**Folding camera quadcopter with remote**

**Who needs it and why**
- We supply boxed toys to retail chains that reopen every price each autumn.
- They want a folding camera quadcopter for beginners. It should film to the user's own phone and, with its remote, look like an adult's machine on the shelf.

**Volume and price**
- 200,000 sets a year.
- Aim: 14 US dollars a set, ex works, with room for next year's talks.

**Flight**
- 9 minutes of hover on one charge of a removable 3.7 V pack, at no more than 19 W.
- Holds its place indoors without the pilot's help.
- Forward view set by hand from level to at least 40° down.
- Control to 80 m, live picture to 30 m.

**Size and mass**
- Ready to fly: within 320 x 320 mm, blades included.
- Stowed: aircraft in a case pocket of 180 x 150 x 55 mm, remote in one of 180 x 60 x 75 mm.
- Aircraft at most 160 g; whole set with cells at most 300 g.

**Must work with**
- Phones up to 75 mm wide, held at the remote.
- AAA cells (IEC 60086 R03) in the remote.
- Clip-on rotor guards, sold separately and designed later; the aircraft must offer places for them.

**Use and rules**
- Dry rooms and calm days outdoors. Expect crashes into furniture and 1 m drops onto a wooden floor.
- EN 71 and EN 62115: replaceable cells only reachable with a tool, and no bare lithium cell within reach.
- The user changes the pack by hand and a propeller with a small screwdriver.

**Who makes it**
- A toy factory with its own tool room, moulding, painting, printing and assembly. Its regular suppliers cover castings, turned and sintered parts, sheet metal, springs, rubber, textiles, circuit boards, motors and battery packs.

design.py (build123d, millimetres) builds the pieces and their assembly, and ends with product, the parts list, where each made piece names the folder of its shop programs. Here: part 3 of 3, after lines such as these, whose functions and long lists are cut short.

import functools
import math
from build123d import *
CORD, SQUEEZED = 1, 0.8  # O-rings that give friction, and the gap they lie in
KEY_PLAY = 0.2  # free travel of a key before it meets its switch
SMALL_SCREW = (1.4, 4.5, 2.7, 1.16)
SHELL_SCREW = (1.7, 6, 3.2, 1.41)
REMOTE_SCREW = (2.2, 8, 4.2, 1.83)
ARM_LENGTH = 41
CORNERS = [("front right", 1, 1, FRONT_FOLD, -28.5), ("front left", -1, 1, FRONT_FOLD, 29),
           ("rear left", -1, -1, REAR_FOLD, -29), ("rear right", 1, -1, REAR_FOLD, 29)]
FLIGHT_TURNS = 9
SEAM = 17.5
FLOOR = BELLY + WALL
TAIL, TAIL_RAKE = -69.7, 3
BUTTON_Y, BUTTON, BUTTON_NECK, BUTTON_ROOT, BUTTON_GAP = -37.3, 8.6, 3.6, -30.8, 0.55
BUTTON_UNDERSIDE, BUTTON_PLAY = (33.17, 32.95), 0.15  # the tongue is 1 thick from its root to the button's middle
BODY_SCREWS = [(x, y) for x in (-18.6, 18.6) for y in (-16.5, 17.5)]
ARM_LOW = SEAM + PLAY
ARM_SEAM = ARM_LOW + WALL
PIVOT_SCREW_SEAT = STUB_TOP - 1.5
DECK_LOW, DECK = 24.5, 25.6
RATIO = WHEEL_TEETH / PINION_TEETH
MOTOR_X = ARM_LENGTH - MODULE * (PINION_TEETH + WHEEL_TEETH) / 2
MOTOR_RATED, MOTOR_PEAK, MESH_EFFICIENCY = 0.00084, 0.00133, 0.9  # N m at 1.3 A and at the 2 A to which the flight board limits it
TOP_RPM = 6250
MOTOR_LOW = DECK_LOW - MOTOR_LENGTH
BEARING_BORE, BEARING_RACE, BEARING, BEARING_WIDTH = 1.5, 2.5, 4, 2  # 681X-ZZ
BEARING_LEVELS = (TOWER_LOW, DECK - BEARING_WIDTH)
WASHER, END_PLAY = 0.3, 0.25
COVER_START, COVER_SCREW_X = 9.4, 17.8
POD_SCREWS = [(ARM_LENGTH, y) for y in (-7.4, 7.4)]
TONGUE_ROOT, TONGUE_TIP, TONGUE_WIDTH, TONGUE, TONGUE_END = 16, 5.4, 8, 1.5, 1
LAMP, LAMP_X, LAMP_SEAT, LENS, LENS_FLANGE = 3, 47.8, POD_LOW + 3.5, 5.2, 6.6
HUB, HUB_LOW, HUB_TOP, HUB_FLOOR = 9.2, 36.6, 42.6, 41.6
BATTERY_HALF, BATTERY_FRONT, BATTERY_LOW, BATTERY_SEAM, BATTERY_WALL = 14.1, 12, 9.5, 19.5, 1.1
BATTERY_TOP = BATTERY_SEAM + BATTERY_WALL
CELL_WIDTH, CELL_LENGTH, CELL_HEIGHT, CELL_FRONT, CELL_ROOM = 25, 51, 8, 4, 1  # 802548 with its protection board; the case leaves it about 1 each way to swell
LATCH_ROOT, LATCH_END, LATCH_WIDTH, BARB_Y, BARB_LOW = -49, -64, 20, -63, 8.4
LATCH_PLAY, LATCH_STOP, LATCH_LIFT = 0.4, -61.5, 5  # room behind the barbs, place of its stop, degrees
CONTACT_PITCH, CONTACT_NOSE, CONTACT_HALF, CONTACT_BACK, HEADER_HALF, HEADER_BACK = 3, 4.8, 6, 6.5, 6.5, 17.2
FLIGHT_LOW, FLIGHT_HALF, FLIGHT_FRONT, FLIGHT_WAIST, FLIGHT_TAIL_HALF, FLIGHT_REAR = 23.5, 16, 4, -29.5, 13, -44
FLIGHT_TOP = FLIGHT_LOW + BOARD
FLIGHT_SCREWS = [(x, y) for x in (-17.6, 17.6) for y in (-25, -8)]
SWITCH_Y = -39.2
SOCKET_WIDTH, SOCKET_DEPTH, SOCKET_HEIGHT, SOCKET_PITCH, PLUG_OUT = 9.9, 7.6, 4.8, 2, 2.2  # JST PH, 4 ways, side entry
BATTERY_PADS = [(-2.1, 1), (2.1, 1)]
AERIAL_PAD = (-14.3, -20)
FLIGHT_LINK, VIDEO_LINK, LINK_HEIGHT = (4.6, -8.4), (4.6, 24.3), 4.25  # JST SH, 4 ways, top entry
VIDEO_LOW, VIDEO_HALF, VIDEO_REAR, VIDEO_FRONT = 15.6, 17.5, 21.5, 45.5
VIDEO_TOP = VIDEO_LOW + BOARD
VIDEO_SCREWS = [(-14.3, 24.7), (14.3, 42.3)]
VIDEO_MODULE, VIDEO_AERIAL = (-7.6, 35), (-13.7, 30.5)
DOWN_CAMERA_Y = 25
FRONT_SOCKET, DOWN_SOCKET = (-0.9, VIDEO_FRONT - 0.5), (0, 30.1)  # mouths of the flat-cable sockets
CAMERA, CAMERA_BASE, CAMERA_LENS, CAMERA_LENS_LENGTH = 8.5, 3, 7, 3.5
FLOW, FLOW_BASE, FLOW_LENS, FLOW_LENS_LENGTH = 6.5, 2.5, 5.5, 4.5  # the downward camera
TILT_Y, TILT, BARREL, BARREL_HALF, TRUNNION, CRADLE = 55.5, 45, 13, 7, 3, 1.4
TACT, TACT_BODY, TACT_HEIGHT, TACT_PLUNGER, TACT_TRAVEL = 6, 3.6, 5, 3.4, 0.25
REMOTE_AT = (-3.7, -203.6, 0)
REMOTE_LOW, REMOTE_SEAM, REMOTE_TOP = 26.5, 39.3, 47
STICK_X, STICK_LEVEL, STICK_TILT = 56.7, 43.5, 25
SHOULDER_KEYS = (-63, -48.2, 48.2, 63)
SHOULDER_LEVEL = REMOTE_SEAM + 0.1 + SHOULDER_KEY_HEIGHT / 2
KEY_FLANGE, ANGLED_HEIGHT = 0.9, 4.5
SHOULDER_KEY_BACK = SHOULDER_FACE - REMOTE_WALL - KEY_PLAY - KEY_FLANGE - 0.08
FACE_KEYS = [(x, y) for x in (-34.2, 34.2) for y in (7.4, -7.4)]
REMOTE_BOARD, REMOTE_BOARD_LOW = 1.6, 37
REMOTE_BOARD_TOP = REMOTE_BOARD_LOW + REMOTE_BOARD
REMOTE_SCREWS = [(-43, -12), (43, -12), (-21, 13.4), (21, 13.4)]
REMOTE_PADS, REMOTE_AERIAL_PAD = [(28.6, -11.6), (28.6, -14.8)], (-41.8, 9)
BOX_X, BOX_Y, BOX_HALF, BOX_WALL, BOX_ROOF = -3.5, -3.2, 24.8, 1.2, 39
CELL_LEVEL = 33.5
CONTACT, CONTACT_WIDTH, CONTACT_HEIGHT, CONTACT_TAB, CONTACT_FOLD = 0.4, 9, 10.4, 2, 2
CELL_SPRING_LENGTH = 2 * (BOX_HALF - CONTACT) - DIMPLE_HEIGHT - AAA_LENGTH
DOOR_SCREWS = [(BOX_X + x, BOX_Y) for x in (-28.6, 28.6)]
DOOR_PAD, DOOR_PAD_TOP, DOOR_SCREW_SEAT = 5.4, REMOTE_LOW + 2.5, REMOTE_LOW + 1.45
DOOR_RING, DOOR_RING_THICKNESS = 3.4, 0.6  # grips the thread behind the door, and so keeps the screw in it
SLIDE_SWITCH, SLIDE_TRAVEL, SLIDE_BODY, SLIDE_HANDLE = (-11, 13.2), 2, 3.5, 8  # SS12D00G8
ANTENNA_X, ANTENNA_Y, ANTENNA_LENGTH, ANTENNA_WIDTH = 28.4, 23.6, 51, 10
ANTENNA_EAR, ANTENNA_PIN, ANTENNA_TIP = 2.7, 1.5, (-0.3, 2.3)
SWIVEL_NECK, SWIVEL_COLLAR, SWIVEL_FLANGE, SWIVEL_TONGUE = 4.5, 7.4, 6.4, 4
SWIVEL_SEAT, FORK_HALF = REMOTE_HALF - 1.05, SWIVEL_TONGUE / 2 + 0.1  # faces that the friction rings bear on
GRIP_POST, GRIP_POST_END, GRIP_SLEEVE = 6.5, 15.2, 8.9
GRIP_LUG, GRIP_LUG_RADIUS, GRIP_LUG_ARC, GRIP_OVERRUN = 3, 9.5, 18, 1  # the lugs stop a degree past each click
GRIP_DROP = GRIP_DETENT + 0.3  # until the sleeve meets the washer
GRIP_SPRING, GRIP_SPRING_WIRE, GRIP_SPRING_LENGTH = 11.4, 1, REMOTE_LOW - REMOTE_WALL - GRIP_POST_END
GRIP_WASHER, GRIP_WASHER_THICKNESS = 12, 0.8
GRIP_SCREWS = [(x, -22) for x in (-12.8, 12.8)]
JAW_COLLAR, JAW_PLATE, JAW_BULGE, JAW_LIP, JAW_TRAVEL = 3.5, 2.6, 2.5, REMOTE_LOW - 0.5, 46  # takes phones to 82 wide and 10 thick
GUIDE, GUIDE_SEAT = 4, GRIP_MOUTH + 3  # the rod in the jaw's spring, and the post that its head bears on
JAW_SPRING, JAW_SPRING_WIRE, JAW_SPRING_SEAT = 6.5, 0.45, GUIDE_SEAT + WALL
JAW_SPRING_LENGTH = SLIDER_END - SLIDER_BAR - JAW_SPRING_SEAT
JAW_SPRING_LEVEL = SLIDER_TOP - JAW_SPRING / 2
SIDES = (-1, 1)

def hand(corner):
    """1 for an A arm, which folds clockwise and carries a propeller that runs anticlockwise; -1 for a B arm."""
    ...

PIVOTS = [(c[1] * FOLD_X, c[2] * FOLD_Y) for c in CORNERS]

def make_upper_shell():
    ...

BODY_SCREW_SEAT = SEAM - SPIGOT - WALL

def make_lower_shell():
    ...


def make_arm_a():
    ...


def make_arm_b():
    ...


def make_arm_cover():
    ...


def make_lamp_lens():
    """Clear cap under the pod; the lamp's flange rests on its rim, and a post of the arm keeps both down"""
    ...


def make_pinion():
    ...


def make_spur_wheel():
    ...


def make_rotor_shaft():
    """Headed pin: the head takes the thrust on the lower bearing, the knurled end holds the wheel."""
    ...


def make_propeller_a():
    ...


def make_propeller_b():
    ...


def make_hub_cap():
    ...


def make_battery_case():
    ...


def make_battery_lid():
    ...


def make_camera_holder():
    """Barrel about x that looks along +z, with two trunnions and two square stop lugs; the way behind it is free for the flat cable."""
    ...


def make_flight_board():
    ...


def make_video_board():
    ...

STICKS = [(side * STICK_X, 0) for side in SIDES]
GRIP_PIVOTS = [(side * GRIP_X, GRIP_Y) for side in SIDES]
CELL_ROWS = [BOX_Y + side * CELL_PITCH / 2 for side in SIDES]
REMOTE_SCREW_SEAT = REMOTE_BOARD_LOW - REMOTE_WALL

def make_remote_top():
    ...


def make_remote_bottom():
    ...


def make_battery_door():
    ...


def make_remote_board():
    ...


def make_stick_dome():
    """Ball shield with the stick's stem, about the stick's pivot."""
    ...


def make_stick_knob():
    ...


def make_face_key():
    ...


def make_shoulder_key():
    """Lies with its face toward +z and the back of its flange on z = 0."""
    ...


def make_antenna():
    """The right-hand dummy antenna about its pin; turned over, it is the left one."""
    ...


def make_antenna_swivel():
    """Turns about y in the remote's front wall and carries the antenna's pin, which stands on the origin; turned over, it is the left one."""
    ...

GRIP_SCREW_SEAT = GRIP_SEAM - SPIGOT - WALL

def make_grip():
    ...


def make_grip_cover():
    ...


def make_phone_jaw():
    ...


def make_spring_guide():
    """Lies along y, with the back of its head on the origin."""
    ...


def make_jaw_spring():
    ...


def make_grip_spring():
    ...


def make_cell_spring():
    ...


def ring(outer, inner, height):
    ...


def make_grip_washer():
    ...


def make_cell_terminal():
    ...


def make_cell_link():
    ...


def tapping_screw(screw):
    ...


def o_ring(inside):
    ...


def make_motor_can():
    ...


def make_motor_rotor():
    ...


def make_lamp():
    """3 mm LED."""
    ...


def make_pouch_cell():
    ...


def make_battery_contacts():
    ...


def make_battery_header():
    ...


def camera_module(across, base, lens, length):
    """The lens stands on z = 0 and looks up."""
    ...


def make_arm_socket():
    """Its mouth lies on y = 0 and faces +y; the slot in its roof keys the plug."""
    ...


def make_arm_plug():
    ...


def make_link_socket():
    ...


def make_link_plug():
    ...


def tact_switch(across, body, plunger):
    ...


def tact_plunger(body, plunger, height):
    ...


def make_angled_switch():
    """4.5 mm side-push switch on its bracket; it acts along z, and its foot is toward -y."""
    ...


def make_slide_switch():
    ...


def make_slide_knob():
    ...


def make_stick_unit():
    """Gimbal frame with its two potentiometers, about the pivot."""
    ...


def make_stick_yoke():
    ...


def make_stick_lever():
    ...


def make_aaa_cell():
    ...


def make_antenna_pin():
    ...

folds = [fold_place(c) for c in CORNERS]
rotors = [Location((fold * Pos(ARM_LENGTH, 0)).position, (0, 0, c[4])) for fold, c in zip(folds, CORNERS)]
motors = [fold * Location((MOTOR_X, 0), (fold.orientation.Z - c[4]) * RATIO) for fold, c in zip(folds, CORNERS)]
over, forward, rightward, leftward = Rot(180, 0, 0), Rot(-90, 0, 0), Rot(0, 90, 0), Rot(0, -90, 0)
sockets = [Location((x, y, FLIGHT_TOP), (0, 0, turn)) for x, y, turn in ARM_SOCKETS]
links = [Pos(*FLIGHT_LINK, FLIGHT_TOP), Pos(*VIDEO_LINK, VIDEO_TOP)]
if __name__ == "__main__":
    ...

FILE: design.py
    tilt = Pos(0, TILT_Y, SEAM)
    remote = Pos(*REMOTE_AT)
    sticks = [remote * Pos(x, y, STICK_LEVEL) for x, y in STICKS]
    grips = [remote * Pos(x, y) for x, y in GRIP_PIVOTS]
    swivels = [remote * Pos(side * ANTENNA_X, ANTENNA_Y, REMOTE_SEAM) for side in SIDES]
    hinges = [swivels[0] * Rot(0, 180, 0), swivels[1]]
    tacts = [*[remote * Pos(x, y, REMOTE_BOARD_TOP) for x, y in FACE_KEYS], Pos(0, SWITCH_Y, FLIGHT_TOP)]
    shoulders = [remote * Pos(x, SHOULDER_KEY_BACK, SHOULDER_LEVEL) * Rot(90, 180, 0) for x in SHOULDER_KEYS]
    angled = [place * Pos(0, 0, -ANGLED_HEIGHT) for place in shoulders]
    slide = remote * Pos(*SLIDE_SWITCH, REMOTE_BOARD_LOW)
    left_end, right_end = BOX_X - BOX_HALF + CONTACT, BOX_X + BOX_HALF - CONTACT
    on_end = Rot(90, 90, 0)

    def copies(piece, places):
        return [place * piece for place in places]

    def at(spots, z, base=Pos(), turn=Rot()):
        return [base * Pos(x, y, z) * turn for x, y in spots]

    small_screw, shell_screw, remote_screw = map(tapping_screw, (SMALL_SCREW, SHELL_SCREW, REMOTE_SCREW))
    bearings = [rotor * Pos(0, 0, z) for rotor in rotors for z in BEARING_LEVELS]
    cover_screws = [p for fold in folds for p in at([(COVER_SCREW_X, 0), *POD_SCREWS], ARM_LOW, fold, over)]
    cells = [remote * Pos(right_end - CELL_SPRING_LENGTH, CELL_ROWS[0], CELL_LEVEL) * leftward,
             remote * Pos(left_end + CELL_SPRING_LENGTH, CELL_ROWS[1], CELL_LEVEL) * rightward]
    cell_springs = [cell * Pos(0, 0, -CELL_SPRING_LENGTH) for cell in cells]

    assembly = Compound(children=[
        make_lower_shell(),  # Lower shell-1
        make_upper_shell(),  # Upper shell-1
        *copies(make_arm_a(), folds[0::2]),  # Arm A
        *copies(make_arm_b(), folds[1::2]),  # Arm B
        *copies(make_arm_cover(), folds),  # Arm cover
        *copies(make_lamp_lens(), [fold * Pos(LAMP_X, 0) for fold in folds]),  # Lamp lens
        *copies(make_lamp(), [fold * Pos(LAMP_X, 0, LAMP_SEAT + 1) * over for fold in folds]),  # Arm lamp
        *copies(make_motor_can(), motors),  # Motor
        *copies(make_motor_rotor(), motors),  # Motor rotor
        *copies(make_pinion(), motors),  # Pinion
        *copies(make_spur_wheel(), rotors),  # Spur wheel
        *copies(make_rotor_shaft(), rotors),  # Rotor shaft
        *copies(ring(BEARING, BEARING_RACE + 0.1, BEARING_WIDTH), bearings),  # Bearing outer ring
        *copies(ring(BEARING_RACE, BEARING_BORE, BEARING_WIDTH), bearings),  # Bearing inner ring
        *copies(ring(BEARING_RACE, BEARING_BORE + 0.1, WASHER), [rotor * Pos(0, 0, DECK) for rotor in rotors]),  # Thrust washer
        *copies(make_propeller_a(), rotors[0::2]),  # Propeller A
        *copies(make_propeller_b(), rotors[1::2]),  # Propeller B
        *copies(small_screw, [rotor * Pos(0, 0, HUB_TOP) for rotor in rotors[0::2]]),  # Propeller screw A
        *copies(small_screw, [rotor * Pos(0, 0, HUB_TOP) for rotor in rotors[1::2]]),  # Propeller screw B
        *copies(make_hub_cap(), rotors),  # Hub cap
        *copies(small_screw, cover_screws),  # Cover screw
        *copies(shell_screw, at(PIVOTS, PIVOT_SCREW_SEAT)),  # Pivot screw
        *copies(shell_screw, at(BODY_SCREWS, BODY_SCREW_SEAT, turn=over)),  # Body screw
        Pos(0, 0, FLIGHT_LOW) * make_flight_board(),  # Flight board-1
        Pos(0, 0, VIDEO_LOW) * make_video_board(),  # Video board-1
        *copies(small_screw, at(FLIGHT_SCREWS, FLIGHT_TOP) + at(VIDEO_SCREWS, VIDEO_TOP)),  # Board screw
        *copies(make_arm_socket(), sockets),  # Arm socket
        *copies(make_arm_plug(), sockets),  # Arm plug
        *copies(make_link_socket(), links),  # Link socket
        *copies(make_link_plug(), links),  # Link plug
        tilt * forward * make_camera_holder(),  # Camera holder-1
        *copies(o_ring(TRUNNION), [tilt * Pos(side * (BARREL_HALF + SQUEEZED / 2), 0) * rightward for side in SIDES]),  # Camera ring
        tilt * Pos(0, BARREL / 2 - CAMERA_LENS_LENGTH) * forward * camera_module(CAMERA, CAMERA_BASE, CAMERA_LENS, CAMERA_LENS_LENGTH),  # Camera-1
        Pos(0, DOWN_CAMERA_Y, VIDEO_LOW - FLOW_BASE) * over * camera_module(FLOW, FLOW_BASE, FLOW_LENS, FLOW_LENS_LENGTH),  # Flow camera-1
        make_battery_header(),  # Battery header-1
        make_battery_case(),  # Battery case-1
        make_battery_lid(),  # Battery lid-1
        Pos(0, 0, BATTERY_LOW + BATTERY_WALL) * make_pouch_cell(),  # Pouch cell-1
        make_battery_contacts(),  # Battery socket-1
        remote * make_remote_bottom(),  # Remote bottom-1
        remote * make_remote_top(),  # Remote top-1
        remote * Pos(0, 0, REMOTE_BOARD_LOW) * make_remote_board(),  # Remote board-1
        *copies(remote_screw, at(REMOTE_SCREWS, REMOTE_SCREW_SEAT, remote, over)),  # Remote screw
        *copies(make_stick_unit(), sticks),  # Stick unit
        *copies(make_stick_yoke(), sticks),  # Stick yoke
        *copies(make_stick_lever(), sticks),  # Stick lever
        *copies(make_stick_dome(), sticks),  # Stick dome
        *copies(make_stick_knob(), sticks),  # Stick knob
        *copies(tact_switch(TACT, TACT_BODY, TACT_PLUNGER), tacts),  # Tact switch
        *copies(tact_plunger(TACT_BODY, TACT_PLUNGER, TACT_HEIGHT), tacts),  # Tact plunger
        *copies(make_face_key(), at(FACE_KEYS, 0, remote)),  # Face key
        *copies(make_angled_switch(), angled),  # Angled switch
        *copies(tact_plunger(3.3, 2.4, ANGLED_HEIGHT), angled),  # Angled plunger
        *copies(make_shoulder_key(), shoulders),  # Shoulder key
        slide * make_slide_switch(),  # Slide switch-1
        slide * Pos(SLIDE_TRAVEL / 2, 0) * make_slide_knob(),  # Slide knob-1
        *copies(make_cell_terminal(), at([(left_end - CONTACT, y) for y in CELL_ROWS], CELL_LEVEL, remote, on_end)),  # Cell terminal
        remote * Pos(right_end + CONTACT, BOX_Y, CELL_LEVEL) * Rot(0, 0, 180) * on_end * make_cell_link(),  # Cell link-1
        *copies(make_cell_spring(), cell_springs),  # Cell spring
        *copies(make_aaa_cell(), cells),  # AAA cell
        remote * make_battery_door(),  # Battery door-1
        *copies(shell_screw, at(DOOR_SCREWS, DOOR_SCREW_SEAT, remote, over)),  # Door screw
        *copies(ring(DOOR_RING, SHELL_SCREW[0], DOOR_RING_THICKNESS), at(DOOR_SCREWS, DOOR_PAD_TOP, remote)),  # Door ring
        *copies(make_antenna_swivel(), hinges),  # Antenna swivel

        *copies(o_ring(SWIVEL_NECK), [swivel * Pos(0, SWIVEL_SEAT - SQUEEZED / 2 - ANTENNA_Y) * forward for swivel in swivels]),  # Swivel ring
        *copies(o_ring(ANTENNA_PIN), [hinge * Pos(0, 0, FORK_HALF - SQUEEZED / 2) for hinge in hinges]),  # Hinge ring
        *copies(make_antenna(), hinges),  # Antenna
        *copies(make_antenna_pin(), [swivel * Pos(0, 0, -ANTENNA_WIDTH / 2) for swivel in swivels]),  # Antenna pin
        *copies(make_grip(), grips),  # Grip
        *copies(make_grip_spring(), [grip * Pos(0, 0, GRIP_POST_END) for grip in grips]),  # Grip spring
        *copies(make_grip_washer(), [grip * Pos(0, 0, GRIP_POST_END - GRIP_WASHER_THICKNESS) for grip in grips]),  # Grip washer
        *copies(remote_screw, at(GRIP_PIVOTS, GRIP_POST_END - GRIP_WASHER_THICKNESS, remote, over)),  # Grip pivot screw
        *copies(make_grip_cover(), grips),  # Grip cover
        *copies(shell_screw, [p for grip in grips for p in at(GRIP_SCREWS, GRIP_SCREW_SEAT, grip, over)]),  # Grip screw
        *copies(make_phone_jaw(), grips),  # Phone jaw
        *copies(make_spring_guide(), [grip * Pos(0, GUIDE_SEAT, JAW_SPRING_LEVEL) for grip in grips]),  # Spring guide
        *copies(make_jaw_spring(), [grip * Pos(0, JAW_SPRING_SEAT, JAW_SPRING_LEVEL) * forward for grip in grips]),  # Jaw spring
    ])

    # ============================================================ pieces
    def made(name, material="ABS", finish="#1d1d1f plastic", **more):
        return {name: {"folder": name.lower().replace(" ", "_"), "material": material, "finish": finish, **more}}

    def bought(names, what, finish=None, material=None, grams=()):
        """One bought part, or the fixed and the moving part of one unit."""
        names = names.split(", ")
        looks = {"finish": finish, "material": material} if finish else {}
        return {name: {"bought": what, **looks, **({"grams": grams[k]} if grams else {})} for k, name in enumerate(names)}

    def tapping(screw):
        return f"TAPPING {screw[0]}x{screw[1]}"

    pieces = {}
    for entry in [
        made("Upper shell", finish="#f3f3f1 plastic"),
        *map(made, ("Lower shell", "Arm A", "Arm B", "Arm cover", "Camera holder", "Battery case", "Battery lid",
                    "Remote bottom", "Remote top", "Battery door", "Stick dome", "Stick knob", "Face key", "Shoulder key", "Antenna", "Antenna swivel",
                    "Grip", "Grip cover", "Phone jaw", "Spring guide")),
        made("Propeller A", "PP"),
        made("Propeller B", "PP"),
        made("Hub cap", finish="chrome"),
        made("Lamp lens", "PC", "clear"),
        made("Pinion", "PA6", "#141414 plastic"),
        made("Spur wheel", "acetal (POM)", "#141414 plastic"),
        made("Rotor shaft", "stainless steel 420", "stainless steel"),
        made("Flight board", "FR4", "#1f6b3a plastic"),
        made("Video board", "FR4", "#1f6b3a plastic"),
        made("Remote board", "FR4", "#e2c417 plastic"),
        made("Cell terminal", "steel DC01", "nickel", set=True),
        made("Cell link", "steel DC01", "nickel", set=True),
        made("Cell spring", "spring steel", "nickel"),
        made("Jaw spring", "spring steel", "spring steel"),
        made("Grip spring", "spring steel", "spring steel"),
        made("Grip washer", "galvanised steel DX51D", "zinc steel"),
        bought("Motor, Motor rotor", "coreless brushed DC motor 8520, 3.7 V, 2 A, 48000 rpm unloaded, knurled shaft end", "steel", "steel", (4.7, 0.2)),
        bought("Bearing outer ring, Bearing inner ring", "ball bearing 681X-ZZ 1.5 x 4 x 2", "steel", "steel", (0.09, 0.05)),
        bought("Thrust washer", "shim washer 1.6 x 2.5 x 0.3", "steel", "steel"),
        bought("Arm lamp", "LED 3"),
        bought("Propeller screw A, Cover screw, Board screw", tapping(SMALL_SCREW)),
        # On the rotors that run clockwise, so that the drag tightens them too
        {"Propeller screw B": {"bought": "left-hand thread-forming screw {} x {}, pan head".format(*SMALL_SCREW), "finish": "zinc steel", "material": "steel", "grams": 0.09,
                               "threads": [{"male": True, "d": SMALL_SCREW[0], "pitch": -0.63, "from": [0, 0, 0], "to": [0, 0, -SMALL_SCREW[1]]}]}},
        *[bought(name, f"ORING {inside}x{CORD}") for name, inside in (("Camera ring", TRUNNION), ("Swivel ring", SWIVEL_NECK), ("Hinge ring", ANTENNA_PIN))],
        bought("Pivot screw, Body screw, Door screw, Grip screw", tapping(SHELL_SCREW)),
        bought("Remote screw, Grip pivot screw", tapping(REMOTE_SCREW)),
        bought("Door ring", f"nylon retaining ring for captive screws, {SHELL_SCREW[0]} thread, {DOOR_RING} x {DOOR_RING_THICKNESS}", "#eeeadc plastic", "PA6"),
        bought("Arm socket", "JST S4B-PH-K header, 4 ways, 2 A", "#eeeadc plastic", "PA6", (0.25,)),
        bought("Arm plug", "JST PHR-4 plug, 4 ways, 2 A", "#eeeadc plastic", "PA6", (0.2,)),
        bought("Link socket", "JST BM04B-SRSS header, 4 ways, 1 A", "#d9cfb4 plastic", "PA6", (0.08,)),
        bought("Link plug", "JST SHR-04V plug, 4 ways, 1 A", "#eeeadc plastic", "PA6", (0.05,)),
        bought("Camera", "2 megapixel CMOS camera module 8.5 x 8.5, 2.8 V 0.15 W, parallel, address 0x30, with lens and 24-way flat cable", "#0c0c10 plastic", "PC", (0.5,)),
        bought("Flow camera", "VGA CMOS camera module 6.5 x 6.5 for optical flow, 2.8 V 0.06 W, serial, address 0x21, with lens and 10-way flat cable", "#0c0c10 plastic", "PC", (0.3,)),
        bought("Battery header", "blade battery header, 3 ways, 10 A", "#2a2a2a plastic", "PA6", (1,)),
        bought("Battery socket", "blade battery socket, 3 ways, 10 A", "#2a2a2a plastic", "PA6", (0.8,)),
        bought("Pouch cell", "lithium polymer cell 802548, 3.7 V 900 mAh 25C, with 15 A protection circuit and thermistor", "aluminium", "aluminium", (19.5,)),
        bought("Stick unit, Stick yoke, Stick lever", "two-axis joystick potentiometer 10k, spring centred", "steel", "steel", (4.2, 0.5, 0.6)),
        bought("Tact switch, Tact plunger", "tact switch 6 x 6 x 5, 12 V 50 mA, spring return", "#2a2a2a plastic", "PA6", (0.22, 0.04)),
        bought("Angled switch, Angled plunger", "side-push tact switch 4.5 x 4.5, 12 V 50 mA, spring return", "#2a2a2a plastic", "PA6", (0.2, 0.02)),
        bought("Slide switch, Slide knob", "slide switch SS12D00G8 with detent, 50 V 0.5 A", "#2a2a2a plastic", "PA6", (0.3, 0.04)),
        bought("AAA cell", "CELL AAA"),
        bought("Antenna pin", f"hinge pin {ANTENNA_PIN} x {ANTENNA_WIDTH} with knurled ends", "stainless steel", "stainless steel", (0.14,)),
    ]:
        pieces.update(entry)

    # ============================================================ mechanism and order of assembly
    UP, DOWN = [0, 0, 1], [0, 0, -1]
    bodies, joins, joints, stops, couples, drives, limbs, followers, springs, cables, order = {"frame": []}, [], [], [], [], [], [], [], [], [], []

    def point(place, x=0, y=0, z=0):
        return [round(v, 3) for v in (place * Pos(x, y, z)).position]

    def heading(place, x=0, y=0, z=0):
        return [round(v, 3) for v in ((place * Pos(x, y, z)).position - place.position).normalized()]

    def named(name, *numbers):
        return [f"{name}-{n}" for n in numbers]

    def put(names, way=None, travel=30):
        return {"put": [names] if isinstance(names, str) else names, **({"from": way, "travel": travel} if way else {})}

    def joint(name, kind, on, members, place, axis, **more):
        bodies[name] = members
        joints.append({"name": name, "type": kind, "on": on, "moves": name, "at": place, "axis": axis, **more})

    def stop(name, value, first, second):
        stops.append({"joint": name, "at": value, "between": [first, second]})

    # Arms: fold, rotor and motor
    for n, (corner, fold, rotor, motor) in enumerate(zip(CORNERS, folds, rotors, motors), 1):
        where, way, kind = corner[0], hand(corner), "A" if hand(corner) > 0 else "B"
        arm, rotor_blades, screw = (f"{name} {kind}-{(n + 1) // 2}" for name in ("Arm", "Propeller", "Propeller screw"))
        outer, inner = (named(f"Bearing {race} ring", 2 * n - 1, 2 * n) for race in ("outer", "inner"))
        screws = named("Cover screw", *range(3 * n - 2, 3 * n + 1))
        cover, lens, lamp, can, spindle, pinion, wheel, shaft, washer, cap = (f"{name}-{n}" for name in (
            "Arm cover", "Lamp lens", "Arm lamp", "Motor", "Motor rotor", "Pinion", "Spur wheel", "Rotor shaft", "Thrust washer", "Hub cap"))
        joint(f"fold {where}", "hinge", "frame", [arm, cover, lens, lamp, can, *outer, *screws], point(fold, z=ARM_SEAM), [0, 0, -way],
              range=[0, corner[3]], holds_by=[f"detent {where}", "Lower shell-1"])
        joint(f"rotor {where}", "hinge", f"fold {where}", [shaft, wheel, washer, rotor_blades, screw, cap, *inner], point(rotor, z=DECK), [0, 0, way])
        joint(f"motor {where}", "hinge", f"fold {where}", [spindle, pinion], point(motor, z=DECK), [0, 0, way])
        for angle in (0, corner[3]):
            stop(f"fold {where}", angle, arm, "Upper shell-1")
        couples.append({"follows": f"motor {where}", "drive": f"rotor {where}", "ratio": -RATIO, "between": [pinion, wheel]})
        drives.append({"joint": f"rotor {where}", "by": [can, spindle], "speed": TOP_RPM * 6,
                       **{key: round(torque * RATIO * MESH_EFFICIENCY, 4) for key, torque in (("rated", MOTOR_RATED), ("peak", MOTOR_PEAK))}})
        limbs.append({"name": f"detent {where}", "of": cover, "box": [[TONGUE_TIP - 0.5, -TONGUE_WIDTH / 2 - 0.4, SEAM - 1], [TONGUE_ROOT, TONGUE_WIDTH / 2 + 0.4, ARM_SEAM + 0.4]],
                      "at": point(fold, TONGUE_ROOT, 0, ARM_LOW + TONGUE / 2), "axis": heading(fold, y=1), "range": [0, 4.5]})
        followers.append({"joint": f"detent {where}", "between": [f"detent {where}", "Lower shell-1"], "toward": -1})
        # The wheel is pressed home on the shaft's end, with an anvil under the shaft's head. The shaft is only a push fit in the inner rings
        joins += [[first, second, "press"] for first, second in (
            (can, arm), (can, cover), (pinion, spindle), (wheel, shaft), (cap, rotor_blades), *[(race, arm) for race in outer], *[(race, shaft) for race in inner])]
        order += [
            {"group": f"motor {n}", "steps": [put([can, spindle]), put(pinion, UP, 8)]},
            {"group": f"cover {n}", "steps": [put(cover), put(lens, UP, 10), put(lamp, UP, 10)]},
            {"group": f"arm {n}", "steps": [put(arm), put([outer[0], inner[0]], DOWN, 10), put([outer[1], inner[1]], UP, 10), put(shaft, DOWN, 20), put(washer, UP, 10),
                                            put(wheel, UP, 10), put(f"@motor {n}", DOWN, 15), put(f"@cover {n}", DOWN, 20), put(screws, DOWN, 20)]}]

    # Camera tilt, battery and power button
    joint("camera tilt", "hinge", "frame", ["Camera holder-1", "Camera-1", *named("Camera ring", 1, 2)], point(tilt), [-1, 0, 0], range=[0, TILT], holds_by=["Camera ring-1", "Lower shell-1"])
    for angle in (0, TILT):
        stop("camera tilt", angle, "Camera holder-1", "Upper shell-1")
    joint("battery", "slide", "frame", ["Battery case-1", "Battery lid-1", "Pouch cell-1", "Battery socket-1"], [0, 0, BATTERY_LOW], [0, -1, 0],
          range=[0, BATTERY_FRONT - TAIL + 3], comes_out=True, after={"battery latch": LATCH_LIFT}, holds_by=["Battery case-1", "Lower shell-1"])
    stop("battery", 0, "Battery case-1", "Lower shell-1")
    limbs.append({"name": "battery latch", "of": "Battery case-1", "box": [[-LATCH_WIDTH / 2 - 0.4, LATCH_END - 0.4, 0], [LATCH_WIDTH / 2 + 0.4, LATCH_ROOT, BATTERY_LOW + BATTERY_WALL + 0.2]],
                  "at": [0, LATCH_ROOT, BATTERY_LOW + BATTERY_WALL / 2], "axis": [-1, 0, 0], "range": [0, LATCH_LIFT]})
    # The button crosses its free travel and then presses the plunger, which the spring inside the switch returns
    limbs.append({"name": "power button", "of": "Upper shell-1", "box": [[-BUTTON / 2 - 0.2, BUTTON_Y - BUTTON / 2 - 0.2, FLIGHT_TOP], [BUTTON / 2 + 0.2, BUTTON_ROOT, 35]],
                  "at": [0, BUTTON_ROOT, BUTTON_UNDERSIDE[0] + 0.5], "axis": [1, 0, 0],
                  "range": [0, round(math.degrees((BUTTON_PLAY + TACT_TRAVEL) / (BUTTON_ROOT - SWITCH_Y + 1)), 1)]})
    joint("power switch", "slide", "frame", ["Tact plunger-5"], point(tacts[4]), DOWN, range=[0, TACT_TRAVEL], holds_by=["Tact plunger-5", "Tact switch-5"])
    followers.append({"joint": "power switch", "between": ["Tact plunger-5", "power button"], "toward": -1})
    # The lid is solvent cemented. The cell and the downward camera lie on double-sided tape, and each plug clicks over a friction detent in its socket
    joins += [["Camera-1", "Camera holder-1", "glue"], ["Flow camera-1", "Video board-1", "glue"], ["Battery lid-1", "Battery case-1", "glue"],
              ["Pouch cell-1", "Battery case-1", "glue"], ["Tact switch-5", "Flight board-1", "solder"],
              ["Link socket-1", "Flight board-1", "solder"], ["Link socket-2", "Video board-1", "solder"],
              *[[name, "Flight board-1", "solder"] for name in named("Arm socket", 1, 2, 3, 4)],
              *[[f"{kind} plug-{n}", f"{kind} socket-{n}", "press"] for kind, count in (("Arm", 4), ("Link", 2)) for n in range(1, count + 1)]]
    # Both flat cables are plugged in and latched while the video board lies upturned on the bench; board and cameras then go in as one tested unit
    order += [
        {"group": "flight board", "steps": [put("Flight board-1"), put([*named("Arm socket", 1, 2, 3, 4), "Link socket-1"], UP, 10), put(["Tact switch-5", "Tact plunger-5"], UP, 10)]},
        {"group": "video board", "steps": [put("Video board-1"), put("Link socket-2", UP, 10), put("Flow camera-1", [0, -1, 0], 10)]},
        {"group": "camera", "steps": [put("Camera holder-1"), put("Camera-1", [0, -1, 0], 20), *[put(f"Camera ring-{n}", [side, 0, 0], 5) for n, side in enumerate(SIDES, 1)]]},
        {"group": "battery", "steps": [put("Battery case-1"), put("Battery socket-1", UP, 15), put("Pouch cell-1", UP, 15), put("Battery lid-1", UP, 15)]},
        put("Lower shell-1"), put("Battery header-1", UP), put(["@video board", "@camera"], UP), put("@flight board", UP), put(named("Board screw", *range(1, 7)), UP),
        *[put(f"@arm {n}", UP) for n in (1, 2, 3, 4)],
        *[put(f"Arm plug-{n}", heading(socket, y=1), 5.5) for n, socket in enumerate(sockets, 1)], put(named("Link plug", 1, 2), UP, 10),
        put("Upper shell-1", UP), put(named("Pivot screw", 1, 2, 3, 4), UP), put(named("Body screw", 1, 2, 3, 4), DOWN),
        put([*named("Propeller A", 1, 2), *named("Propeller B", 1, 2)], UP), put([*named("Propeller screw A", 1, 2), *named("Propeller screw B", 1, 2)], UP), put(named("Hub cap", 1, 2, 3, 4), UP),
        put("@battery", [0, -1, 0], 90)]

    # Remote: sticks, antennas, grips and jaws
    grip_steps, antenna_steps = [], []
    for n, (side, stick, swivel, grip) in enumerate(zip(SIDES, sticks, swivels, grips), 1):
        where = "left" if side < 0 else "right"
        unit, yoke, lever, dome, knob, base, aerial, pin, body, grip_spring, washer, screw, cover, jaw, guide, spring = (f"{name}-{n}" for name in (
            "Stick unit", "Stick yoke", "Stick lever", "Stick dome", "Stick knob", "Antenna swivel", "Antenna", "Antenna pin", "Grip", "Grip spring", "Grip washer",
            "Grip pivot screw", "Grip cover", "Phone jaw", "Spring guide", "Jaw spring"))
        screws, swivel_ring, hinge_ring = named("Grip screw", 2 * n - 1, 2 * n), f"Swivel ring-{n}", f"Hinge ring-{n}"
        ahead, aside = ("throttle", "yaw") if side < 0 else ("pitch", "roll")
        # Nothing holds a stick or a key: the spring inside its bought unit returns it
        joint(f"{ahead} stick", "hinge", "frame", [yoke], point(stick), [-1, 0, 0], range=[-STICK_TILT, STICK_TILT], holds_by=[unit, yoke])
        joint(f"{aside} stick", "hinge", f"{ahead} stick", [lever, dome, knob], point(stick), [0, 1, 0], range=[-STICK_TILT, STICK_TILT], holds_by=[yoke, lever])
        for name in (ahead, aside):
            for angle in (-STICK_TILT, STICK_TILT):
                stop(f"{name} stick", angle, lever, unit)
        # The swivel turns all round with its antenna out; folded, the two antennas pass each other once both are swivelled a little
        joint(f"swivel {where}", "hinge", "frame", [base, swivel_ring], point(swivel), [0, 1, 0], holds_by=[swivel_ring, "Remote bottom-1"])
        joint(f"antenna {where}", "hinge", f"swivel {where}", [aerial, pin, hinge_ring], point(swivel), [0, 0, side], range=[0, 90], holds_by=[hinge_ring, base])
        # As it turns, the grip rides down over the detent's ridges against its spring, and clicks in open and folded
        swing = sorted([-side * GRIP_OVERRUN, side * (90 + GRIP_OVERRUN)])
        joint(f"grip {where}", "turn-slide", "frame", [body, cover, guide, spring, *screws], point(grip, z=REMOTE_LOW), DOWN,
              range={"turn": swing, "slide": [0, GRIP_DROP]}, holds_by=[body, "Remote bottom-1"], lifted=True)
        followers.append({"joint": f"grip {where}.slide", "between": [body, "Remote bottom-1"], "toward": -1})
        springs.append({"copy": grip_spring, "from": ["frame", point(grip, z=GRIP_POST_END)], "to": [f"grip {where}", point(grip, z=GRIP_POST_END + GRIP_SPRING_LENGTH)]})
        joint(f"jaw {where}", "slide", f"grip {where}", [jaw], point(grip, z=JAW_SPRING_LEVEL), [0, -1, 0], range=[0, JAW_TRAVEL])
        for angle in (0, 90):
            stop(f"antenna {where}", angle, aerial, base)
        for angle in swing:
            stop(f"grip {where}.turn", angle, body, "Remote bottom-1")
        stop(f"grip {where}.slide", 0, body, "Remote bottom-1")
        stop(f"grip {where}.slide", GRIP_DROP, body, washer)
        stop(f"jaw {where}", 0, jaw, cover)
        stop(f"jaw {where}", JAW_TRAVEL, jaw, cover)
        springs.append({"copy": spring, "from": [f"grip {where}", point(grip, 0, JAW_SPRING_SEAT, JAW_SPRING_LEVEL)],
                        "to": [f"jaw {where}", point(grip, 0, JAW_SPRING_SEAT + JAW_SPRING_LENGTH, JAW_SPRING_LEVEL)]})
        joins += [[unit, "Remote board-1", "solder"], [dome, lever, "press"], [knob, dome, "glue"], [pin, aerial, "press"]]
        order += [{"group": f"antenna {n}", "steps": [put(base), {"put": [swivel_ring], "in_place": "opened"}, put(aerial, [0, 1, 0], 10), put(hinge_ring, [-side, 0, 0], 8), put(pin, UP, 12)]},
                  # The spring is squeezed on its guide against the end bar, and the guide's head is dropped in behind the jaw's shoulders
                  {"group": f"jaw spring {n}", "steps": [put(guide), put(spring, [0, 1, 0], 62)]},
                  {"group": f"grip cover {n}", "steps": [put(jaw), put(f"@jaw spring {n}", DOWN, 15), put(cover, DOWN, 20)]}]
        grip_steps += [put(body, DOWN), put(grip_spring, DOWN), put(washer, DOWN), put(screw, DOWN), put(f"@grip cover {n}", DOWN), put(screws, DOWN)]
        antenna_steps.append(put(f"@antenna {n}", DOWN))

    # Remote: keys, switch and cells
    for n in (1, 2, 3, 4):
        for name, key, switch, place, axis in ((f"face key {n}", f"Face key-{n}", "Tact", tacts[n - 1], DOWN), (f"shoulder key {n}", f"Shoulder key-{n}", "Angled", angled[n - 1], [0, -1, 0])):
            pair = [f"{switch} plunger-{n}", f"{switch} switch-{n}"]
            joint(name, "slide", "frame", [key, pair[0]], point(place), axis, range=[-KEY_PLAY, TACT_TRAVEL], holds_by=pair)
            stop(name, -KEY_PLAY, key, "Remote top-1")
            stop(name, TACT_TRAVEL, *pair)
            joins.append([pair[1], "Remote board-1", "solder"])
    joint("power slide", "slide", "frame", ["Slide knob-1"], point(slide), [-1, 0, 0], range=[0, SLIDE_TRAVEL], holds_by=["Slide knob-1", "Slide switch-1"])
    for travel in (0, SLIDE_TRAVEL):
        stop("power slide", travel, "Slide knob-1", "Slide switch-1")
    springs += [{"copy": f"Cell spring-{n}", "from": ["frame", point(seat)], "to": ["frame", point(seat, z=CELL_SPRING_LENGTH)]} for n, seat in enumerate(cell_springs, 1)]
    joins += [["Slide switch-1", "Remote board-1", "solder"], ["Cell spring-1", "Cell link-1", "solder"], ["Cell spring-2", "Cell terminal-2", "solder"],
              *[[name, "Remote bottom-1", "stake"] for name in (*named("Cell terminal", 1, 2), "Cell link-1")],
              *[[f"Door ring-{n}", f"Door screw-{n}", "press"] for n in (1, 2)]]
    order += [
        {"group": "remote board", "steps": [
            put("Remote board-1"), put(["Slide switch-1", "Slide knob-1"], DOWN, 10),
            *[put([f"{switch} switch-{n}", f"{switch} plunger-{n}"], UP, 10) for switch in ("Tact", "Angled") for n in (1, 2, 3, 4)],
            *[put([f"Stick {part}-{n}" for part in ("unit", "yoke", "lever")], UP, 15) for n in (1, 2)], put(named("Stick dome", 1, 2), UP, 15),
            put(named("Stick knob", 1, 2), UP, 10)]},
        {"group": "minus contact", "steps": [put("Cell terminal-2"), put("Cell spring-2", [1, 0, 0], 5)]},
        {"group": "link contact", "steps": [put("Cell link-1"), put("Cell spring-1", [-1, 0, 0], 5)]},
        {"group": "remote bottom", "steps": [put("Remote bottom-1"), put("Cell terminal-1", DOWN), put("@minus contact", DOWN), put("@link contact", DOWN)]},
        # The top lies upturned: the keys drop into their holes and keepers, the board onto its pins, and the bottom closes over all
        {"group": "remote", "steps": [
            put("Remote top-1"), put(named("Face key", 1, 2, 3, 4), DOWN), put(named("Shoulder key", 1, 2, 3, 4), DOWN), put("@remote board", DOWN, 40), *antenna_steps,
            put("@remote bottom", DOWN), put(named("Remote screw", 1, 2, 3, 4), DOWN)]},
        put("@remote", UP, 40),
        *grip_steps, put(named("AAA cell", 1, 2), DOWN), put(named("Door ring", 1, 2), DOWN), put("Battery door-1", DOWN), put(named("Door screw", 1, 2), DOWN)]

    # ============================================================ electrics
    # VBAT   3.7 V, 5 A in hover and 8.5 A at peak: pouch cell, 10 A blade socket and header, two 20 AWG leads to J1 and J2 of the flight board
    #        The cell's own circuit cuts off above 15 A, on overcharge or deep discharge. The pack is charged outside, through its socket, by a USB lead
    # VON    3.7 V, 0.45 A: VBAT behind the power switch Q6. The button SW1 turns it on, the controller holds it through Q7 and lets go at the next long press
    #        or on a flat cell. Off, no regulator, camera or divider is fed, and the gate pull-downs keep motors and lamps off
    # +3V0   3.0 V, 40 mA: regulator U5 on VON; controller, gyro, barometer, radio and the shunts' amplifiers
    # Motors 1.3 A each in hover: low-side MOSFETs Q1 to Q4 with gate pull-downs and flywheel diodes; pins 1 and 2 of J3 to J6, two 28 AWG leads an arm
    #        Unchecked, a blocked one would draw 8 A. The controller reads each one's 20 milliohm shunt through an amplifier (U6 to U9, 1 V an ampere) in every PWM period and trims the duty to 2 A at most;
    #        a motor that stays at that limit under half duty for 0.3 s is blocked, and all four stop
    #        All four are fed from VBAT through Q8, a 6 milliohm P-channel MOSFET with a gate pull-up. The retriggerable timer U10 holds it closed
    #        for 0.1 s after each pulse from the controller's main loop
    # Lamps  5 mA each: MOSFET Q5 and one resistor a lamp; pins 3 and 4 of J3 to J6, two leads an arm
    # Video  VON, 0.4 A behind fuse F1, and a serial line, through J7 and the link lead; 3.3, 2.8 and 1.2 V regulators on the video board; a flat cable to each camera
    # Stop key: SW2 of the remote; by radio, the controller drops all four gates and ends the pulses to U10, as it does when the link is lost
    # Remote 3 V, 30 mA: two AAA cells, red and black lead to J1 and J2 of its board, resettable fuse F1 with a diode against reversed cells, slide switch SW9
    def cable(d, colour, *through):
        cables.append({"d": d, "finish": f"{colour} plastic", "through": list(through)})

    def via(body, place, spot, way, flip=1):
        return [body, point(place, spot[0], flip * spot[1], spot[2]), heading(place, way[0], flip * way[1], way[2])]

    here = Pos()
    # Motor and lamp leads: along the arm, round the hub with slack, through the stub to their plug
    for corner, fold, socket in zip(CORNERS, folds, sockets):
        body, way = f"fold {corner[0]}", hand(corner)
        for k, colour in enumerate(("red", "blue", "red", "black") if way > 0 else ("white", "black", "red", "black")):
            lane, level = k % 2 * 0.8, ARM_SEAM + 0.8 + k // 2 * 0.8
            if k < 2:
                start = [((MOTOR_X - 1.2, -0.4 - lane, MOTOR_LOW), (0, 0, -1)), ((MOTOR_X - 3.5, -0.4 - lane, MOTOR_LOW - 2.3), (-1, 0, 0)), ((MOTOR_X - 5.8, -0.4 - lane, MOTOR_LOW), (0, 0, 1)),
                         ((MOTOR_X - 6, -0.6 - lane, ARM_LOW - 0.5), (-0.1, -0.1, 1)), ((MOTOR_X - 8.6, -2.4 - lane, level), (-1, -0.5, 0))]
            else:
                start = [((LAMP_X - 0.25, 1.2 - 3 * lane, LAMP_SEAT + 3), (-1, -1, -0.4)), ((ARM_LENGTH, -3.9 - lane / 2, 18.4 + lane), (-1, -0.1, -0.2)),
                         ((MOTOR_X + 2, -4.75, 17.2 + lane), (-1, 0, 0)), ((MOTOR_X - 2, -4.7, 17.2 + lane), (-1, 0.2, 0.1)), ((MOTOR_X - 7, -3 - lane, level), (-1, 0.1, 0.2))]
            channel = [((COVER_SCREW_X - 3, -3.4 - lane, level), (-1, -0.05, 0)), ((1.5, -4.8 - lane, level), (-1, -0.1, 0)), ((-1.5, -4.8 - lane, level), (-1, 0.3, 0))]
            stub = [((-12, 2.4 - lane, level + 0.8), (-1, 0.4, 0.1)), ((-24.5, 2.4 - lane, level + 2), (-1, 0, 0.25))]
            pin = (1.5 - k) * SOCKET_PITCH
            plug = [((pin, 14, 1.8), (0, -1, 0.1))] * (corner[2] > 0) + [((pin, PLUG_OUT, 2.35), (0, -1, 0))]
            cable(0.7, colour, *[via(body, fold, *p, way) for p in start + channel], *[via("frame", fold, *p, way) for p in stub], *[via("frame", socket, *p) for p in plug])
    # Cell to its socket, with the thermistor lead; header to flight board; flight board to video board
    for k, (d, colour) in enumerate(((1.4, "red"), (0.7, "yellow"), (1.4, "black")), -1):
        cable(d, colour, *[via("battery", here, (k * (CONTACT_PITCH - 0.5), y, (BATTERY_LOW + BATTERY_TOP) / 2), (0, 1, 0)) for y in (CELL_FRONT, CONTACT_BACK)])
    for (x, y), colour in zip(BATTERY_PADS, ("red", "black")):
        side = math.copysign(CONTACT_PITCH, x)
        cable(1.4, colour, via("frame", here, (side, 15.2, BATTERY_TOP + 0.1), UP), via("frame", here, (x, 8.2, FLIGHT_TOP + 5), (0, -1, 0)), via("frame", here, (x, y, FLIGHT_TOP), DOWN))
    for k, colour in enumerate(("red", "black", "yellow", "white")):
        (x, y0), y1, top = (FLIGHT_LINK[0] + 1.5 - k, FLIGHT_LINK[1]), VIDEO_LINK[1], FLIGHT_TOP + LINK_HEIGHT + 1.3
        cable(0.5, colour, via("frame", here, (x, y0, top), UP), via("frame", here, (x, y0 + 2, top + 2), (0, 1, 0)), via("frame", here, (x, y1 - 6, top + 1.5), (0, 1, -0.2)),
              via("frame", here, (x, y1, VIDEO_TOP + LINK_HEIGHT + 1.3), DOWN))
    # Radio and Wi-Fi aerials, whose ends are free; flat cables of the cameras, the front one with a loop for the tilt
    x, y = AERIAL_PAD
    cable(0.7, "white", via("frame", here, (x, y, FLIGHT_TOP), UP), via("frame", here, (x, y + 6, FLIGHT_TOP + 6), (0, 1, 0)), via("frame", here, (x, y + 27, FLIGHT_TOP + 6), (0, 1, 0)))
    cable(0.8, "grey", via("frame", here, (*VIDEO_AERIAL, VIDEO_TOP + 2.4), (0, 1, 0.3)), via("frame", here, (VIDEO_AERIAL[0], TILT_Y - 2, SEAM + 4), (0, 1, 0)))
    cable(0.3, "#b9772a", via("camera tilt", tilt, (0, 0, 0), (0, -1, 0)), via("camera tilt", tilt, (0, -5.5, 0), (0, -1, 0)),
          via("frame", here, (0, VIDEO_FRONT + 2.2, FLOOR + 2), (0, -1, 0)), via("frame", here, (*FRONT_SOCKET, VIDEO_LOW - 1), (0, -1, 0)))
    cable(0.3, "#b9772a", via("frame", here, (0, DOWN_CAMERA_Y + FLOW / 2, VIDEO_LOW - 1), (0, 1, 0)), via("frame", here, (DOWN_SOCKET[0], DOWN_SOCKET[1] + 4, VIDEO_LOW), (0, 1, 0.6)))
    # The remote's cell leads and its wire aerial
    for row, (x, y), colour in zip(CELL_ROWS, REMOTE_PADS, ("red", "black")):
        cable(1, colour, via("frame", remote, (left_end + 1, row, BOX_ROOF + BOX_WALL + CONTACT), (0.5, 0.2, 1)), via("frame", remote, (BOX_X, row + 7, BOX_ROOF + 3.7), (1, 0, 0)),
              via("frame", remote, (x - 4, y + 2, BOX_ROOF + 3.9), (1, -0.6, 0)), via("frame", remote, (x, y, REMOTE_BOARD_TOP), DOWN))
    x, y = REMOTE_AERIAL_PAD
    cable(0.8, "white", via("frame", remote, (x, y, REMOTE_BOARD_TOP), UP), via("frame", remote, (x + 0.5, y - 4.5, REMOTE_BOARD_TOP + 5), (0.2, -1, 0)),
          via("frame", remote, (x + 6, -1, REMOTE_BOARD_TOP + 5.4), (1, -0.1, 0)), via("frame", remote, (x + 22, -2, REMOTE_BOARD_TOP + 5.4), (1, 0, 0)))

    def spin(turns):
        return {f"rotor {c[0]}": 360 * turns for c in CORNERS}

    def parked(end, folded):
        pose = {}
        for corner in CORNERS:
            where, _, this_end, fold, rest = corner
            if this_end == end:
                across = 360 * FLIGHT_TURNS + 180 - hand(corner) * rest
                pose[f"fold {where}"] = fold * folded
                pose[f"rotor {where}"] = across + fold * folded + (90 if end > 0 else -90 * folded)
        return pose

    show = [
        {"move": {**spin(4), "throttle stick": 20}, "seconds": 1.4, "steady": True},
        {"move": {**spin(FLIGHT_TURNS), "camera tilt": TILT, "pitch stick": 15, "roll stick": 15}, "seconds": 1.6, "steady": True},
        {"move": {**parked(1, False), **parked(-1, False), "camera tilt": 0, "throttle stick": 0, "pitch stick": 0, "roll stick": 0}, "seconds": 0.8},
        {"move": {**parked(1, True), "swivel left": 13, "swivel right": 13}, "seconds": 1.1},
        {"move": {**parked(-1, True), "antenna left": 90, "antenna right": 90, "jaw left": 30, "jaw right": 30}, "seconds": 1.1}]

    product = {
        "name": "Folding camera quadcopter with remote",
        "yearly": 200000,
        "pieces": pieces, "bodies": bodies, "joins": joins, "joints": joints, "stops": stops, "couples": couples, "drives": drives,
        "limbs": limbs, "followers": followers, "springs": springs, "cables": cables, "order": order,
        "tools": [{"on": "Camera-1", "at": point(tilt, y=BARREL / 2), "payload_kg": 0}],
        "balances": True,
        "beside": ["Remote bottom-1"],
        "show": show,
        # Mass: 140 g for the aircraft, and an estimate of 120 g for the remote with its cells
        "spec": {"grams": 260, "volts": 3.7, "watts": 19, "run_hours": 0.15},
    }
